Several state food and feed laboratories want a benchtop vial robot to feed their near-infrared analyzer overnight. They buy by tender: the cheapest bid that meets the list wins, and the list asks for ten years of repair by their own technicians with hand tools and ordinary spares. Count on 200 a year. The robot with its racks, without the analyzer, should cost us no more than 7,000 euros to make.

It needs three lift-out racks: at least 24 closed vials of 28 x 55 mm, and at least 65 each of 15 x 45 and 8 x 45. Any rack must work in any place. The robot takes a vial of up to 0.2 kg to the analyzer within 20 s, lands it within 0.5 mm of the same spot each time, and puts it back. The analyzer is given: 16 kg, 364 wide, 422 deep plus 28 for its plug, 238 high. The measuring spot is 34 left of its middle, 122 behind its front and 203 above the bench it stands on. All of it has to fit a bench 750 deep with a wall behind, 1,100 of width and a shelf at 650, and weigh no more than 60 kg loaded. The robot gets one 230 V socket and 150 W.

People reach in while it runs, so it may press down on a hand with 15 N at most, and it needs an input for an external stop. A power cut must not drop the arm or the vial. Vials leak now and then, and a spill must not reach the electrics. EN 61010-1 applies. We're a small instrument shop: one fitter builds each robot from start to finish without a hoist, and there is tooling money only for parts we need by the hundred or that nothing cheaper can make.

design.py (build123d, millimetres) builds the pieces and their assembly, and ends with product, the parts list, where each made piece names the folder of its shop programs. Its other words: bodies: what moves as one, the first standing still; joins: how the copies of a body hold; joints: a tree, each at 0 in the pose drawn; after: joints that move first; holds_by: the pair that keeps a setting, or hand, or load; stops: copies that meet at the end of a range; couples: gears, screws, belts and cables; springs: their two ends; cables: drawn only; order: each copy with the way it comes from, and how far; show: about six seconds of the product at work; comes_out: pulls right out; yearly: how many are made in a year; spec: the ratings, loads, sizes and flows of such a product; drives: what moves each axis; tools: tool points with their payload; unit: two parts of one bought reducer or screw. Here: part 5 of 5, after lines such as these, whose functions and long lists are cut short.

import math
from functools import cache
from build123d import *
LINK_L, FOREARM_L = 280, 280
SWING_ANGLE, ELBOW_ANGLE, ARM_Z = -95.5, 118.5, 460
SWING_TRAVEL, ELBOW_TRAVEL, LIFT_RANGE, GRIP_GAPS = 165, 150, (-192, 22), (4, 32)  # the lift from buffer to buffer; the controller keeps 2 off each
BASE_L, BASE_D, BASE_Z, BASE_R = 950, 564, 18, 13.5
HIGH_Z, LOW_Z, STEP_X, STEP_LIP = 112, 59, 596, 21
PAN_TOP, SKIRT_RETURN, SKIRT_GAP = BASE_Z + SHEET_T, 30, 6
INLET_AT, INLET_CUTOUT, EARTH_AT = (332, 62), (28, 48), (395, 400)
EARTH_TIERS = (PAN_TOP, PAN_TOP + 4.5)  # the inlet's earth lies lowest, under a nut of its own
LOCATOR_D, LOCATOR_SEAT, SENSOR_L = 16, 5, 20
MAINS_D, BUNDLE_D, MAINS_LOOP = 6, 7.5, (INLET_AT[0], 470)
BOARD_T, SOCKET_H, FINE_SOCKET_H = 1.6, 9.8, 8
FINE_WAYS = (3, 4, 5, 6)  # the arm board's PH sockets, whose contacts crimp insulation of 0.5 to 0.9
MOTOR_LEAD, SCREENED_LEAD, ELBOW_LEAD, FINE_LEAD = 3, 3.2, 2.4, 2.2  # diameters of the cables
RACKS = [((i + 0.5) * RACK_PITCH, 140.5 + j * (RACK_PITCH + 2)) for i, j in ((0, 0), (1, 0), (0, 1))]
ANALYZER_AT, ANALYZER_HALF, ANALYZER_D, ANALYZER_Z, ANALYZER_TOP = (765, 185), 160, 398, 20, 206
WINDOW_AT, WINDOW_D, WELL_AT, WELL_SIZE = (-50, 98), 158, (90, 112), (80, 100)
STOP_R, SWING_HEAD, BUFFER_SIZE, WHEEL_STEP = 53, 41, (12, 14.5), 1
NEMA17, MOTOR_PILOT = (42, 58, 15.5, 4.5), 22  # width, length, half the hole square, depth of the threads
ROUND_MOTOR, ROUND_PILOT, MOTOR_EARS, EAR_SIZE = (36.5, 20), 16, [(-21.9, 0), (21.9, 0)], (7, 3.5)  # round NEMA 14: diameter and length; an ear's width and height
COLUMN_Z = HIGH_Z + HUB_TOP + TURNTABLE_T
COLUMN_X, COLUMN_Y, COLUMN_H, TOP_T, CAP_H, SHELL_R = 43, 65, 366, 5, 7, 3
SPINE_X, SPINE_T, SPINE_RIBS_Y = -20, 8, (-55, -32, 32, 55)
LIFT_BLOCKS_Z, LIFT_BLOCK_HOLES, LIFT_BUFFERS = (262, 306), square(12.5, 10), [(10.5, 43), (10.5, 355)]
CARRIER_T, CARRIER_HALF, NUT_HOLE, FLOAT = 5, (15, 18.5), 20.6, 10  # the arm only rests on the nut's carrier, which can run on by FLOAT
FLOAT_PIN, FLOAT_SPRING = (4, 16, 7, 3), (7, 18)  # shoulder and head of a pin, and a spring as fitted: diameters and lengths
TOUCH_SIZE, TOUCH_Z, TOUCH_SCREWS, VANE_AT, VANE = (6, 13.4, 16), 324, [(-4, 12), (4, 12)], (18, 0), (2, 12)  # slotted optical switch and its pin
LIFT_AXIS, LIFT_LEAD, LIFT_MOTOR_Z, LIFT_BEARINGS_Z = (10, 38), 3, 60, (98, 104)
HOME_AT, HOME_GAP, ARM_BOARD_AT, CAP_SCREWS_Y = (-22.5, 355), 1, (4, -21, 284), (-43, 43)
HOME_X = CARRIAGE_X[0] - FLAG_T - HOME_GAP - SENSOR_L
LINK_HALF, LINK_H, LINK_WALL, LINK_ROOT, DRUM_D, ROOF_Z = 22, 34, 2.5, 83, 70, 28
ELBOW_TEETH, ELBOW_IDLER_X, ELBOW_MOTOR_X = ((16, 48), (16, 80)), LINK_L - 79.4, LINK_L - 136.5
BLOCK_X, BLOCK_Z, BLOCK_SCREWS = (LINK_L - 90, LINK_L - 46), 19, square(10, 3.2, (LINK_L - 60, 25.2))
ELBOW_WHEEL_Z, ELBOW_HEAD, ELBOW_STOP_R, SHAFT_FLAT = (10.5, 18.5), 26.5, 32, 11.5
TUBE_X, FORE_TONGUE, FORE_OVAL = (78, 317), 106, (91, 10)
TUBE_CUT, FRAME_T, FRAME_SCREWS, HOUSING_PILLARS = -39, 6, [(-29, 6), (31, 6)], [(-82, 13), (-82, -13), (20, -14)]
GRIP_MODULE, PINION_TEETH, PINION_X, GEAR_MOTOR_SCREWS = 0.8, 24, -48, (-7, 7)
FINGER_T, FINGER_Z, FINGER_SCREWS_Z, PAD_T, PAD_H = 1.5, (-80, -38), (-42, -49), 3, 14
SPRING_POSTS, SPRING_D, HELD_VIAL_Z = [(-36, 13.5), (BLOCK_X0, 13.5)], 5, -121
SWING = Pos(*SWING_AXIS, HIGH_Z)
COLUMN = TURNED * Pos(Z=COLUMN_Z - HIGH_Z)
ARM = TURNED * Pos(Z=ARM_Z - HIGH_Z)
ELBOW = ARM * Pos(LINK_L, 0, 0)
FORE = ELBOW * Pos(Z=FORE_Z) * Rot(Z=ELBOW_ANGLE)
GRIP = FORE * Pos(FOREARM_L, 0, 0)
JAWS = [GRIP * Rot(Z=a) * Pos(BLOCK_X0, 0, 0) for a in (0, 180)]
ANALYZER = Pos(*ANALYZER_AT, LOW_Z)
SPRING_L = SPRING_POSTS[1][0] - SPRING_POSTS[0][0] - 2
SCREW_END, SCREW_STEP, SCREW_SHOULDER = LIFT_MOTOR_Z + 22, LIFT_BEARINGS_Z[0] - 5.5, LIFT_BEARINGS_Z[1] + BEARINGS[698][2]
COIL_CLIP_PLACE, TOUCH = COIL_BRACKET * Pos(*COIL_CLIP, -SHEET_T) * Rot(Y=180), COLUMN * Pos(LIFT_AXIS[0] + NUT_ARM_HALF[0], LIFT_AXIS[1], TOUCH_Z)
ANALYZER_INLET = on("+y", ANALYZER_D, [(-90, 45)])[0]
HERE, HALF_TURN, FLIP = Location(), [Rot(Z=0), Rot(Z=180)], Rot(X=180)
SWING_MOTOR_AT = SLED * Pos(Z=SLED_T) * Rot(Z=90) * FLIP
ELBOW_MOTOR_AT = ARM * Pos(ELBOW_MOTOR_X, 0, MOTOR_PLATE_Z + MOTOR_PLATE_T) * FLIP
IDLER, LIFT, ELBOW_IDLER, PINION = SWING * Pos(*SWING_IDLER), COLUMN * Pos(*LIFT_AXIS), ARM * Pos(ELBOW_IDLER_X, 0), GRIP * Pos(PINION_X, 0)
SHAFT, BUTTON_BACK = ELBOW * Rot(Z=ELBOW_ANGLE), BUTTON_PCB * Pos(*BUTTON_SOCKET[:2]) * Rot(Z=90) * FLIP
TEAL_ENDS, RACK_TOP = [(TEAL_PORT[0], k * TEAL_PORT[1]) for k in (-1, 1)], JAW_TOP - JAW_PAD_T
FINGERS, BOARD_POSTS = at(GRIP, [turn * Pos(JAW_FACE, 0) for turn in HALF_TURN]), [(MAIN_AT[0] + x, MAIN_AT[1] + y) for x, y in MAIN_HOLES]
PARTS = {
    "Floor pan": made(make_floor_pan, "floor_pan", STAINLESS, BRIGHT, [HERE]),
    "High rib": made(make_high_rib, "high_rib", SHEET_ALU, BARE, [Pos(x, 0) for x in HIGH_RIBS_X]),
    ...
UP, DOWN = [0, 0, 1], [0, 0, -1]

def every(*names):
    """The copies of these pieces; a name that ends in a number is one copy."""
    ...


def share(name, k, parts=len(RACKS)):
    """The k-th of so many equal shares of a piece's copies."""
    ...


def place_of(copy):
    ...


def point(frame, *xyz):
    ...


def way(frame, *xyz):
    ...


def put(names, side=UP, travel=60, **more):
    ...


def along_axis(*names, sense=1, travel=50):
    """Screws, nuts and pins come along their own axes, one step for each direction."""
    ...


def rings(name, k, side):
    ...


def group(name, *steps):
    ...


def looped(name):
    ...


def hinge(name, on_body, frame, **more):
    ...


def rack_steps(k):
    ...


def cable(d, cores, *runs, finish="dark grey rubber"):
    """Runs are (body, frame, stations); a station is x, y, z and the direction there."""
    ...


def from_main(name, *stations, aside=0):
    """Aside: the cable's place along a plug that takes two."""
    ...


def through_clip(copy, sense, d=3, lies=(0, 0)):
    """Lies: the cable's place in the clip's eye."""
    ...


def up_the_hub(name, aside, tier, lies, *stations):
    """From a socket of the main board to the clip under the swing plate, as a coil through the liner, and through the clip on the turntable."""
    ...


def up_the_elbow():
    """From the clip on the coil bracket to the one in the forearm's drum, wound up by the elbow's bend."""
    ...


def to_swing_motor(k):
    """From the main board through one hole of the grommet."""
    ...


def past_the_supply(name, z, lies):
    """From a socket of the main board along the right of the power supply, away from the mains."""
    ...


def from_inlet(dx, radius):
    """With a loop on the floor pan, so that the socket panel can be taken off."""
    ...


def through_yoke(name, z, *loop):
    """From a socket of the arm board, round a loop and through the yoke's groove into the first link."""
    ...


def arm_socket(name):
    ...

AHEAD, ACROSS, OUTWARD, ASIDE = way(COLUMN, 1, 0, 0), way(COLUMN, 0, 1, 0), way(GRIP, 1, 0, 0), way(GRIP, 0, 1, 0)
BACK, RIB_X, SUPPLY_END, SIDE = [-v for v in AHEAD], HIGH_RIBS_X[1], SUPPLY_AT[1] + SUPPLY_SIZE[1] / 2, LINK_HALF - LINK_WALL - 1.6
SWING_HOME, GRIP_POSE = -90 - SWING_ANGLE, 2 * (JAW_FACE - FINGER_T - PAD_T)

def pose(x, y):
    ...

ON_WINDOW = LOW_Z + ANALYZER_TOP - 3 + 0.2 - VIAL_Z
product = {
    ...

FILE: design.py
    "joints": [
        hinge("swing", "base", SWING, moves="column", range=[SWING_HOME - SWING_TRAVEL, SWING_HOME + SWING_TRAVEL]),
        {"name": "lift", "type": "slide", "on": "column", "moves": "nut", "at": point(COLUMN, SPINE_X, 0, sum(LIFT_BLOCKS_Z) / 2), "axis": UP, "range": list(LIFT_RANGE),
         "after": {"swing": SWING_HOME + 160}},  # the whole stroke is free away from analyzer and racks
        # The arm's weight keeps it on the nut's carrier; it stays behind on its rail when the gripper comes down on something
        {"name": "float", "type": "slide", "on": "nut", "moves": "arm", "at": point(COLUMN, SPINE_X, 0, sum(LIFT_BLOCKS_Z) / 2), "axis": UP, "range": [0, FLOAT]},
        hinge("elbow", "arm", ELBOW * Pos(Z=LINK_H), moves="forearm", range=[-ELBOW_TRAVEL - ELBOW_ANGLE, ELBOW_TRAVEL - ELBOW_ANGLE]),
        *[{"name": name, "type": "slide", "on": "forearm", "moves": body, "at": point(jaw, 0, 0, -FRAME_T), "axis": way(jaw, 1, 0, 0),
           "range": [(gap - GRIP_POSE) / 2 for gap in GRIP_GAPS], "after": {"vial": 40}} for name, body, jaw in (("grip", "outer jaw", JAWS[0]), ("second jaw", "inner jaw", JAWS[1]))],
        {"name": "vial", "type": "slide", "on": "forearm", "moves": "vial", "at": point(GRIP, 0, 0, HELD_VIAL_Z), "axis": DOWN, "range": [0, 120], "comes_out": True,
         "holds_by": ["Finger pad-1", "Held vial cap-1"]},
        hinge("swing idler", "base", IDLER), hinge("swing motor", "base", SWING_MOTOR_AT), hinge("lift screw", "column", LIFT * Pos(Z=SCREW_SHOULDER)),
        hinge("elbow idler", "arm", ELBOW_IDLER * Pos(Z=BLOCK_Z)), hinge("elbow motor", "arm", ELBOW_MOTOR_AT), hinge("pinion", "forearm", PINION * Pos(Z=RACK_TOP)),
    ],
    "stops": [{"joint": "lift", "at": LIFT_RANGE[0], "between": ["Lift block-1", "Lift buffer-1"]}, {"joint": "lift", "at": LIFT_RANGE[1], "between": ["Lift block-2", "Lift buffer-2"]},
              {"joint": "float", "at": 0, "between": ["Carriage-1", "Nut carrier-1"]}, {"joint": "float", "at": FLOAT, "between": ["Carriage-1", "Float pin-1"]}],
    "couples": [
        {"follows": "swing idler", "drive": "swing", "between": ["Swing idler pinion-1", "Swing wheel-1"], "belt": "Swing belt-1"},
        {"follows": "swing motor", "drive": "swing idler", "between": ["Swing motor pulley-1", "Swing idler pulley-1"], "belt": "Swing motor belt-1"},
        {"follows": "lift screw", "drive": "lift", "ratio": -360 / LIFT_LEAD, "between": ["Lead screw-1", "Lead nut-1"], "unit": True},
        {"follows": "elbow idler", "drive": "elbow", "between": ["Elbow idler pinion-1", "Elbow wheel-1"], "belt": "Elbow belt-1"},
        {"follows": "elbow motor", "drive": "elbow idler", "between": ["Elbow motor pulley-1", "Elbow idler pulley-1"], "belt": "Elbow motor belt-1"},
        {"follows": "pinion", "drive": "grip", "ratio": -360 / (math.pi * GRIP_MODULE * PINION_TEETH), "between": ["Pinion-1", "Long rack-1"]},
        {"follows": "second jaw", "drive": "pinion", "ratio": -math.pi * GRIP_MODULE * PINION_TEETH / 360, "between": ["Short rack-1", "Pinion-1"]},
    ],
    "drives": [
        {"joint": "swing", "by": ["Swing motor-1", "Swing motor shaft-1"], "rated": 3, "peak": 3, "speed": 75},
        {"joint": "lift", "by": ["Lift motor-1", "Lift motor shaft-1"], "rated": 60, "peak": 74, "speed": 60},
        {"joint": "elbow", "by": ["Elbow motor-1", "Elbow motor shaft-1"], "rated": 0.9, "peak": 1.3, "speed": 100},
        {"joint": "grip", "by": ["Grip motor-1", "Grip motor shaft-1"], "rated": 20, "peak": 30, "speed": 25},
    ],
    "tools": [{"on": "Finger pad-1", "at": point(GRIP, GRIP_POSE / 2, 0, FINGER_Z[0] + PAD_H / 2), "payload_kg": 0.2}],
    "springs": [{"copy": "Closing spring-1", "from": ["forearm", point(place_of("Closing spring-1"), 0, 0, 0)], "to": ["outer jaw", point(place_of("Closing spring-1"), 0, 0, SPRING_L)]},
                *[{"copy": copy, "from": ["nut", point(place_of(copy), 0, 0, 0)], "to": ["arm", point(place_of(copy), 0, 0, FLOAT_SPRING[1])]} for copy in every("Float spring")]],
    # Supply: 100-240 V, 2 A at the inlet, by a sheathed and clipped lead; 24 V, 6.5 A from the power supply to the main board.
    # The inlet's earth, which has the longer loop, goes to the stud in the floor pan, and a second lead from there to the power supply.
    # Main board, behind a 5 A fuse: 24 V motor rail (4 A) through a soft-start transistor and the stop relay; 24 V, 0.5 A for sensors, stop loop
    #   and the arm board's logic; 5 V, 0.5 A and from it 3.3 V for logic, encoders and lamps. All but the motor rail stay on in a stop.
    #   Swing motor and lift motor: one driver each, at 32 microsteps (0.03 at the farthest vial). Plugs "swing" and "lift" each take
    #   a motor cable (4 x AWG26) and a screened encoder cable (4 x AWG28), whose screen has a pin of its own.
    #   Resistors hold the swing to 1.06 A (3 N m), and the lift to 0.46 A upward (60 to 74 N) and 0.39 A downward; each backs off when its encoder lags.
    #   Swing read head: cable "ring". Home sensor: cable "home". Rack sensors: cables "rack 1" to "rack 3". Key and lamps: cable "button".
    #   Every input bears 24 V and reaches the controller through a Schmitt trigger: the PNP sensors by a divider, the rest by a filter and 47k.
    #   The stop input is the terminal at the rear, shut by a wire link until a stop button takes its place; the network socket is beside it.
    #   When it opens, the axes brake under power in 0.25 s (9 degrees of swing); with 0.2 kg at full reach that asks 2.1 N m of the swing and
    #   0.9 of the elbow, and no move has a steeper ramp. The transistor cuts the rail at 0.28 s, the relay by 1 s at the latest, and both are read back.
    # Arm board: motor rail behind a 1 A fuse, unswitched 24 V and RS-485 by cable "arm". Its encoders count on through a stop, and it saves
    #   the gripper's count, which the worm holds, when the mains fails. The empty gripper is referenced once, shut against its current limit.
    #   Elbow motor (0.92 A peak): one driver at 32 microsteps, cable "elbow" (4 x AWG28, cores 0.75). Elbow read head: cable "ring" (5 x AWG30, 0.6).
    #   Grip motor and its encoder: one bridge, limited to 85 mA (28 N on the racks) by a shunt that the controller reads; cable "grip" (6 x AWG30, 0.56).
    #   Touch switch: cable "touch". It opens when the arm has stayed 1.5 behind the nut, or when a core breaks; the lift stops within 5 and backs off.
    #   Until then the gripper presses with 8 to 10 N (30 N/cm2 on one pad's toe), and it can be lifted by hand without power.
    #   At each start the lift sets the arm down on the lower buffer, and runs only if the switch opens there.
    # In both hollow shafts the cables are form-set coils in a polymer liner, clamped at each end. Over its whole range the swing's coil is
    #   23.4 to 25.1 across in a bore of 29, and the elbow's 15.6 to 16.4 in a bore of 18.
    "cables": [
        cable(MAINS_D, 2, *from_inlet(-4, 20), *[through_clip(copy, -1, MAINS_D) for copy in every("Mains cable clip")], ("base", HERE, [(INLET_AT[0], SUPPLY_END, 28, 0, -1, 0)]), finish="black rubber"),
        cable(2.5, 1, *from_inlet(9, 26), ("base", HERE, [(364, 425, 22, 0.3, -1, 0), (EARTH_AT[0] - 4.5, EARTH_AT[1], PAN_TOP + 1.4, 1, 0, 0)]), finish="#b6c428 rubber"),
        cable(2.5, 1, ("base", HERE, [(INLET_AT[0] + 9, SUPPLY_END, 28, 0, 1, 0), (EARTH_AT[0], EARTH_AT[1] - 4.5, EARTH_TIERS[1] + 0.9, 0, 1, 0)]), finish="#b6c428 rubber"),
        cable(4, 4, from_main("power", (397, 455, 58, 0, -1, 0), (386, 410, 54, -0.3, -1, -0.3), (378, 370, 36, 0, -1, -0.3), (378, SUPPLY_END, 28, 0, -1, 0)), finish="red rubber"),
        cable(MOTOR_LEAD, 4, *to_swing_motor(0)), cable(SCREENED_LEAD, 4, *to_swing_motor(1)),
        cable(3, 5, from_main("ring", (470, 472, 66, 1, 0, 0.8)), ("base", SWING, [(64, 46, -22, 0, -0.3, 1)]), through_clip("Ring cable clip-1", 1),
              ("base", SWING, [(SWING_HEAD + 6, 0, -4, -1, 0, 0)])),
        cable(3, 5, *past_the_supply("button", 54, (1.5, -1.5)), ("base", HERE, [(420, 130, 26, -0.4, -1, 0)]), ("base", BUTTON_BACK, [(0, 0, SOCKET_H, 0, 0, -1)])),
        cable(2.5, 3, *past_the_supply("rack 1", 57.5, (-1.4, -1.6)), ("base", HERE, [(400, 135, 26, -1, -0.3, 0), (RIB_X, 115, 48, -1, 0, 0), (170, 165, 62, -1, 0.5, 0)]),
              ("base", place_of("Rack sensor-1"), [(0, 0, SENSOR_L, 0, 0, -1)])),
        cable(2.5, 3, *past_the_supply("rack 2", 61, (1.6, 1.6)), ("base", place_of("Rack sensor-2"), [(0, 0, SENSOR_L, 0, 0, -1)])),
        cable(2.5, 3, *past_the_supply("rack 3", 64.5, (-1.6, 1.6)), ("base", HERE, [(400, 142, 29, -1, -0.3, 0), (RIB_X, 123, 48, -1, 0, 0), (220, 220, 26, -0.3, 1, 0), (155, 420, 50, -0.3, 1, 0.3)]),
              ("base", place_of("Rack sensor-3"), [(0, 0, SENSOR_L, 0, 0, -1)])),
        cable(MOTOR_LEAD, 4, *up_the_hub("lift", -6, -1.5, (-1.59, -1.59), (52, 28, -54, 0.8, -1, 0.2), (78, -3, -48, 0, -1, 0)),
              ("column", COLUMN, [(10.6, -38, 3.4, 0, -1, 0), (9.5, -50.5, 17, 0, 0, 1), (7, -36, 31, 0, 1, 0), (LIFT_AXIS[0] - 3, LIFT_AXIS[1] - 26, LIFT_MOTOR_Z - NEMA17[1] / 2, 0, 1, 0)])),
        cable(SCREENED_LEAD, 4, *up_the_hub("lift", 6, 1.8, (-1.52, 1.52), (64, 30, -48, 0.6, -1, 0.2), (80, -3, -42, 0, -1, 0)),
              ("column", COLUMN, [(11.5, -46, 18.7, 0, 0, 1), (12.5, -34, 31, 0, 1, 0), (LIFT_AXIS[0] + 3, LIFT_AXIS[1] - 26, LIFT_MOTOR_Z - NEMA17[1] / 2, 0, 1, 0)])),
        cable(2.5, 3, *up_the_hub("home", 0, -4.6, (1.6, -1.6), (93, 30, -52, 0, -1, 0.1), (90, -3, -49, -0.2, -1, 0)),
              ("column", COLUMN, [(17, -45, 3.4, 0.3, -1, 0), (18, -57, 13, -0.3, -0.3, 1), (6, -56, 23, -1, 0.3, 0.1), (-4, -30, 24, 0, 1, 0), (-18, -12, 24, -1, 0, 0), (-26, -12, 24, -1, 0, 0), (-36, -13, 36, 0, 0, 1),
                                  (-37, HOME_AT[0], HOME_AT[1] - 11, 0, 0, 1), (HOME_X, *HOME_AT, 1, 0, 0)])),
        # Between the upper clip on the spine and the one on the arm board it hangs in a loop, which rolls down by half the lift's stroke.
        cable(3, 5, *up_the_hub("arm", 0, 5.1, (1.59, 1.59), (78, 30, -50, 0.2, -1, 0.4), (86, -3, -42, 0, -1, 0)),
              ("column", COLUMN, [(14, -44, 7, 0, -1, 0), (2, -56, 6.5, -1, 0, 0), (-14, -48, 20, -0.3, 0.4, 1), (-17.3, -38, 60, 0, 0, 1)]), through_clip("Spine cable clip-1", 1),
              ("column", COLUMN, [(-17.3, -38, 188, 0, 0, 1), (-17.3, -47, 197, 0, -1, 0), (-17.3, -56, 188, 0, 0, -1)]), through_clip("Spine cable clip-2", 1),
              ("column", COLUMN, [(-17.3, -56, 156, 0, 0, -1), (-2, -52, 140, 1, 0.3, 0), (13, -47.3, 156, 0, 0, 1)]), through_clip("Loop cable clip-1", 1),
              ("arm", COLUMN, [(3.5, -49.6, 273.8, -1, -0.25, 0), (-6, -52, 264, 0, 0, -1), (-6, -40, 251, 0, 1, 0)]), ("arm", arm_socket("bus"), [(0, 0, SOCKET_H, 0, 0, -1)])),
        cable(FINE_LEAD, 3, ("arm", TOUCH, [(TOUCH_SIZE[0] / 2, -TOUCH_SIZE[1] / 2, 9, 0, -1, 0)]), ("arm", COLUMN, [(23, -20, 329, 0, -1, 0), (24, -44, 313, 0, 0, -1)]),
              ("arm", arm_socket("touch"), [(0, 0, FINE_SOCKET_H, 0, 0, -1)])),
        cable(ELBOW_LEAD, 4, *through_yoke("elbow", 7.3, (19.5, -43, 9, 0, -1, 0), (27.5, -51, 9, 1, 0, 0), (35.5, -43, 9, 0, 1, 0)),
              ("arm", ARM, [(ELBOW_MOTOR_X + 29, -SIDE, 7.3, 1, 0, 0), (ELBOW_MOTOR_X + 40, -11, 17, 0, 0.8, 0.7), (ELBOW_MOTOR_X + 30, 0, 22.3, -1, 0, 0), (ELBOW_MOTOR_X + ROUND_MOTOR[0] / 2 + 5, 0, 22.3, -1, 0, 0)])),
        cable(FINE_LEAD, 5, *through_yoke("ring", 5, (26, -40, 14, 0.4, 0, -1)),
              ("arm", ARM, [(LINK_L - 63, -SIDE, 5, 1, 0, 0), (LINK_L - 48, -12, 5.5, 1, 0.8, 0.1), (LINK_L - 40.5, -5, 15, 0, 0.1, 1), (LINK_L - ELBOW_HEAD - 6, -3, 24, 1, 0, 0)])),
        cable(FINE_LEAD, 6, *through_yoke("grip", 2.8, (27, -46, 24, 0.3, 0, -1), (31.5, -44, 11, 0.3, 0.4, -1)),
              ("arm", ELBOW, [(-28, -SIDE, 2.8, 1, 0, 0), (-1.1, -26.5, 4.6, 1, 0, 0)]), *up_the_elbow(),
              ("forearm", FORE, [(19, -8, 23.5, 0, 1, 0), (22.5, 2, 17.5, 0.5, 0.3, -0.8), (36, 1, 11, 1, 0, 0), (FORE_TONGUE, 0, 11, 1, 0, 0), (FOREARM_L - 101, 0, 9, 1, 0, 0)]),
              ("forearm", PINION, [(-44, 0, 0, 0, 0, -1), (-44, 0, -FRAME_T - 1, 0, 0, -1)])),
        cable(6, 3, ("base", ANALYZER * ANALYZER_INLET, [(0, 0, 0, 0, 0, 1), (0, 0, 28, 0, 0, 1)]),
              ("base", ANALYZER, [(-110, ANALYZER_D + 65, 0, -0.5, 0.3, -1), (-170, ANALYZER_D + 90, 3 - LOW_Z, -1, 0.3, 0)]), finish="black rubber"),
    ],
    # The screws of motor sled, column, arm and gripper go in with thread lock, as do the three bearing locknuts; the screws and sensors
    # in the high deck go in with thread sealant. The elbow's second belt is tensioned by the eccentric, then the first by the motor plate.
    # Rail, jaws and racks are pushed against their edges as they are screwed down. A rack's band screws and ties are tightened in a jig,
    # whose pins stand in the two locator holes and two vial holes, so that every rack has its holes within 0.1 of the same place.
    # Lead screw and idler shafts take their tight bearings first, by the inner ring; a bearing goes into its housing by the outer ring.
    # Wiring: the swing unit's leads are plugged in through the hatch before the socket panel goes on; the arm's leads are laid into
    # the yoke's open groove and plugged into the arm board before yoke cover and column shell go on.
    # Service: the socket panel opens the base; drip ring and pedestal cover lift up the column to bare the screws of motor sled and idler;
    # the column shell lifts off to bare the lift and the arm board; the link cover bares the elbow's belts; the gripper's lead unplugs at its motor.
    "order": [
        *put("Floor pan"), *along_axis("Earth stud", "Clip stud", "Pillar stud", "Board standoff", sense=-1), *put("Foot", DOWN), *put("Foot nut"), *put("Pillar"),
        *along_axis("Mains cable clip", "Signal cable clip", "Clip nut"),
        *put("High rib"), *put("Low rib"), *along_axis("Pan screw"), *[step for k in (1, 2) for name in ("lock washer", "lug", "nut") for step in put(f"Earth {name}-{k}")],
        *group("skirt", put("Skirt"), along_axis("Weld bush"), put("Button strip", [0, -1, 0]), put("Light guide", [0, 1, 0])),
        *group("button board", put("Button board"), along_axis("Button plug")),
        *put("@skirt", UP, 120), *put("@button board", [0, 1, 0], 20), *along_axis("Button board screw", "Skirt front screw", "Skirt side screw", "Skirt rear screw", travel=20),
        *put("Power supply", UP, 120), *along_axis("Supply screw"),
        *group("main board", put("Main board"), *[put(f"Main plug {n}") for n in (3, 4, 5, 7, 9)], put("Main stop plug")),
        {"put": ["@main board"], "path": [[0, 0, 2], [0, -14, 0], [0, 0, 120]]}, *along_axis("Main board screw"),
        *put("Low deck"), *along_axis("Low deck screw"), *put("Step cover", UP), *along_axis("Step screw"),
        *group("high deck", put("High deck"), along_axis("Rack sensor", "Sensor nut")),
        *put("@high deck"), *along_axis("High deck screw", "Locator", "Foot locator", "Locator screw"),

        *group("nut carrier", put("Nut carrier"), along_axis("Touch pin")),
        *group("lead screw", put(["Lead screw", "Lead nut"]), rings("Top bearing", 1, UP)),
        *group("lift drive", put("Lift bracket"), rings("Screw bearing", 1, UP), rings("Screw bearing", 2, UP), put("Bearing retainer"), along_axis("Retainer screw"),
               put("@lead screw"), [{"put": every("Screw locknut"), "path": [[0, 0, -18], [40 * v for v in AHEAD]]}], put("Coupling", DOWN),
               put(["Lift motor", "Lift motor shaft"], DOWN), along_axis("Lift motor screw", "Coupling screw"),
               put("@nut carrier", UP, 80), [{"put": every("Lead nut screw"), "path": [[0, 0, -30], [60 * v for v in ACROSS]]}]),
        *group("arm board", put("Arm board"), along_axis(*[f"Arm plug {n}" for n in (*FINE_WAYS, 7)])),
        *group("hub", put("Swing hub"), along_axis("Hub dowel")), *group("spine", put("Spine"), along_axis("Spine dowel")),
        *group("carriage", put("Carriage"), put("Home flag", BACK), put("Touch switch", AHEAD), along_axis("Home flag screw", "Touch switch screw")),
        *group("column", put("Turntable"), put("Turntable seal"), put("Lower nose"), along_axis("Lower nose screw"), put("@hub", DOWN), put("Swing liner", UP, 150),
               along_axis("Hub screw", "Turntable clip", "Turntable clip screw"), put("@spine"), along_axis("Spine screw"),
               put("Lift rail", AHEAD), along_axis("Lift rail screw"), put("Lift block-1", UP, 130), put("Lift block-2", UP, 130), along_axis("Lift buffer", "Home sensor", "Home sensor nut", "Spine cable clip", "Spine clip screw"), put("@lift drive", ACROSS), along_axis("Lift bracket screw"),
               put("Float spring"), put("@carriage", UP, 150), along_axis("Carriage screw", "Float pin"), along_axis("Board spacer", sense=-1), put("@arm board", [-v for v in ACROSS]), along_axis("Arm board screw", "Clip post", "Loop cable clip", "Loop clip screw"),
               put("Teal strip", AHEAD), along_axis("Teal strip screw"), put("Upper nose"), put("Top plate"),
               along_axis("Top plate screw", "Front top screw")),
        *group("swing motor", put("Motor sled"), put(["Swing motor", "Swing motor shaft"]), along_axis("Swing motor screw"), put("Swing motor pulley", DOWN)),
        *group("swing idler shaft", put("Swing idler shaft"), rings("Swing idler bearing", 2, DOWN)),

        *group("swing unit", put("Swing plate"), put("Deck gasket", DOWN), put("Swing grommet"), put("Swing housing"), along_axis("Swing housing screw"), rings("Swing bearing", 1, DOWN), put("Swing hub spacer", UP, 80), rings("Swing bearing", 2, UP),
               put("Idler housing"), along_axis("Idler housing washer", "Idler housing screw"), rings("Swing idler bearing", 1, DOWN), put("@swing idler shaft", UP, 100),
               put("Swing idler pulley", DOWN), put("Swing idler pinion", DOWN), put("@swing motor"), along_axis("Motor sled screw"),
               put("@column", UP, 140), put("Swing nut ring", DOWN), put("Swing locknut", DOWN), put("Swing read head", DOWN), along_axis("Swing head screw", "Swing buffer", "Ring cable clip", "Ring clip screw"),
               group("swing wheel", put("Swing wheel"), put("Swing encoder ring"), along_axis("Swing stop screw")), put("@swing wheel", DOWN), along_axis("Swing wheel screw"),
               looped("Swing motor belt"), looped("Swing belt"), put("Harness post", DOWN), along_axis("Harness clip", "Harness clip screw")),
        *put("@swing unit", UP, 80), *along_axis("Swing plate screw", "Deck tie screw"), *put("Socket panel", [0, 1, 0]), *along_axis("Panel screw", "Mains inlet"),
        *put("Pedestal cover", UP, 500), *along_axis("Pedestal screw"), *put("Drip ring", UP, 400), *put("Yoke", AHEAD), *along_axis("Yoke screw", travel=130),

        *group("elbow idler shaft", put("Elbow idler shaft"), rings("Elbow idler bearing", 2, DOWN)),
        *group("elbow idler", put("Idler block"), put("@elbow idler shaft", DOWN), put("Idler bearing spacer", DOWN), rings("Elbow idler bearing", 1, DOWN),
               put("Elbow idler pinion", DOWN), put("Elbow idler pulley", DOWN)),
        *group("elbow motor", put("Motor plate"), put(["Elbow motor", "Elbow motor shaft"]), along_axis("Elbow motor screw"), put("Elbow motor pulley", DOWN)),
        *group("elbow wheel", put("Elbow wheel"), put("Elbow encoder ring")),
        *group("elbow shaft", put("Elbow shaft"), put("Elbow liner", DOWN), along_axis("Forearm dowel")),
        *group("tower", put("Tower"), put("Elbow cap"), along_axis("Elbow cap screw")),
        *group("pinion", put("Pinion"), along_axis("Pinion set screw")),
        *[step for k in (0, 1) for step in group(f"finger {k + 1}", put(f"Finger-{k + 1}"), put(f"Finger pad-{k + 1}", way(FINGERS[k], -1, 0, 0)))
          + group(f"jaw {k + 1}", put(f"Jaw-{k + 1}"), put(f"@finger {k + 1}", way(FINGERS[k], -1, 0, 0)), along_axis(*share("Finger screw", k, 2)), *([put("Spring pin")] if k == 0 else []))],
        *group("gripper", put("Gripper frame"), put("Grip rail", DOWN), along_axis("Grip rail screw", "Spring post"), put("Grip block-2", OUTWARD, 90), put("Grip block-1", OUTWARD),
               put(["Grip motor", "Grip motor shaft"], DOWN),
               along_axis("Grip motor screw"), put("Rack saddle", DOWN), put("@pinion", DOWN), put("@jaw 1", DOWN), put("@jaw 2", DOWN), along_axis("Jaw screw"), put("Long rack", DOWN), put("Short rack", DOWN),
               along_axis("Rack screw"), put("Closing spring", ASIDE), put("Gripper housing", DOWN, 100), along_axis("Gripper housing screw")),
        *group("arm", put("First link"), put("Stop pin"), put("Elbow cartridge"), along_axis("Cartridge screw"), rings("Elbow bearing", 1, DOWN), put("Elbow shaft spacer"), rings("Elbow bearing", 2, UP),
               put("@elbow shaft"), put("Elbow read head", DOWN), along_axis("Elbow head screw"), put("@elbow wheel", DOWN), put("Elbow locknut", DOWN),
               put("@elbow idler", DOWN), along_axis("Idler block screw"), put("Link cable clip", DOWN), put("@elbow motor", DOWN), along_axis("Motor plate screw"),
               put("Forearm hub"), along_axis("Forearm hub screw", "Forearm cable clip", "Forearm clip screw"), put("@tower"), along_axis("Tower screw"), put("Belt eccentric", DOWN), along_axis("Eccentric screw"),
               looped("Elbow belt"), looped("Elbow motor belt"), put("Coil bracket", DOWN), along_axis("Coil bracket screw", "Coil cable clip", "Coil clip screw"),
               put("Forearm tube", OUTWARD), along_axis("Forearm tube screw", "Forearm clamp", "Forearm clamp screw", travel=20), put("@gripper", DOWN), along_axis("Gripper frame screw", travel=20)),
        *put("@arm"), *along_axis("Tongue screw", "Link clamp", "Link clamp screw"),
        {"put": every("Yoke cover"), "path": [[0, 0, -3], [80 * v for v in AHEAD]]}, *along_axis("Yoke cover screw", travel=20), *put("Link cover", DOWN, 20), *along_axis("Link cover screw", travel=20),
        *put("Centre strip", UP, 380), *along_axis("Centre strip screw", travel=20), *put("Column shell", UP, 380), *along_axis("Shell screw", travel=20), *put("Column cap"), *along_axis("Column cap screw"),

        *[step for k in range(len(RACKS)) for step in rack_steps(k)],
        *put([name for name in PARTS if name.startswith("Analyzer")], UP, 20),
        *group("held vial", put("Held vial"), put("Held vial cap")), *put("@held vial", DOWN, 30),
    ],
    "show": [
        {"move": pose(ANALYZER_AT[0] + WINDOW_AT[0] + 16, ANALYZER_AT[1] + WINDOW_AT[1]), "seconds": 0.7},
        {"move": {"lift": ON_WINDOW}, "seconds": 1.2},
        {"move": {"grip": (GRIP_GAPS[1] - GRIP_POSE) / 2}, "seconds": 0.3},
        {"move": {"lift": ON_WINDOW + 35, "vial": 35}, "seconds": 0.5},
        {"light": True, "seconds": 0.5},
        {"move": {"lift": ON_WINDOW, "vial": 0}, "seconds": 0.5},
        {"move": {"grip": 0}, "seconds": 0.3},
        {"move": {"lift": 0}, "seconds": 1.2},
        {"move": pose(*RACKS[0]), "seconds": 1.6},
        {"move": {"lift": -90}, "seconds": 0.9},
    ],
    "spec": {"grams": 50000, "size": [BASE_L, None, COLUMN_Z + COLUMN_H + CAP_H], "volts": 230, "watts": 150},
}
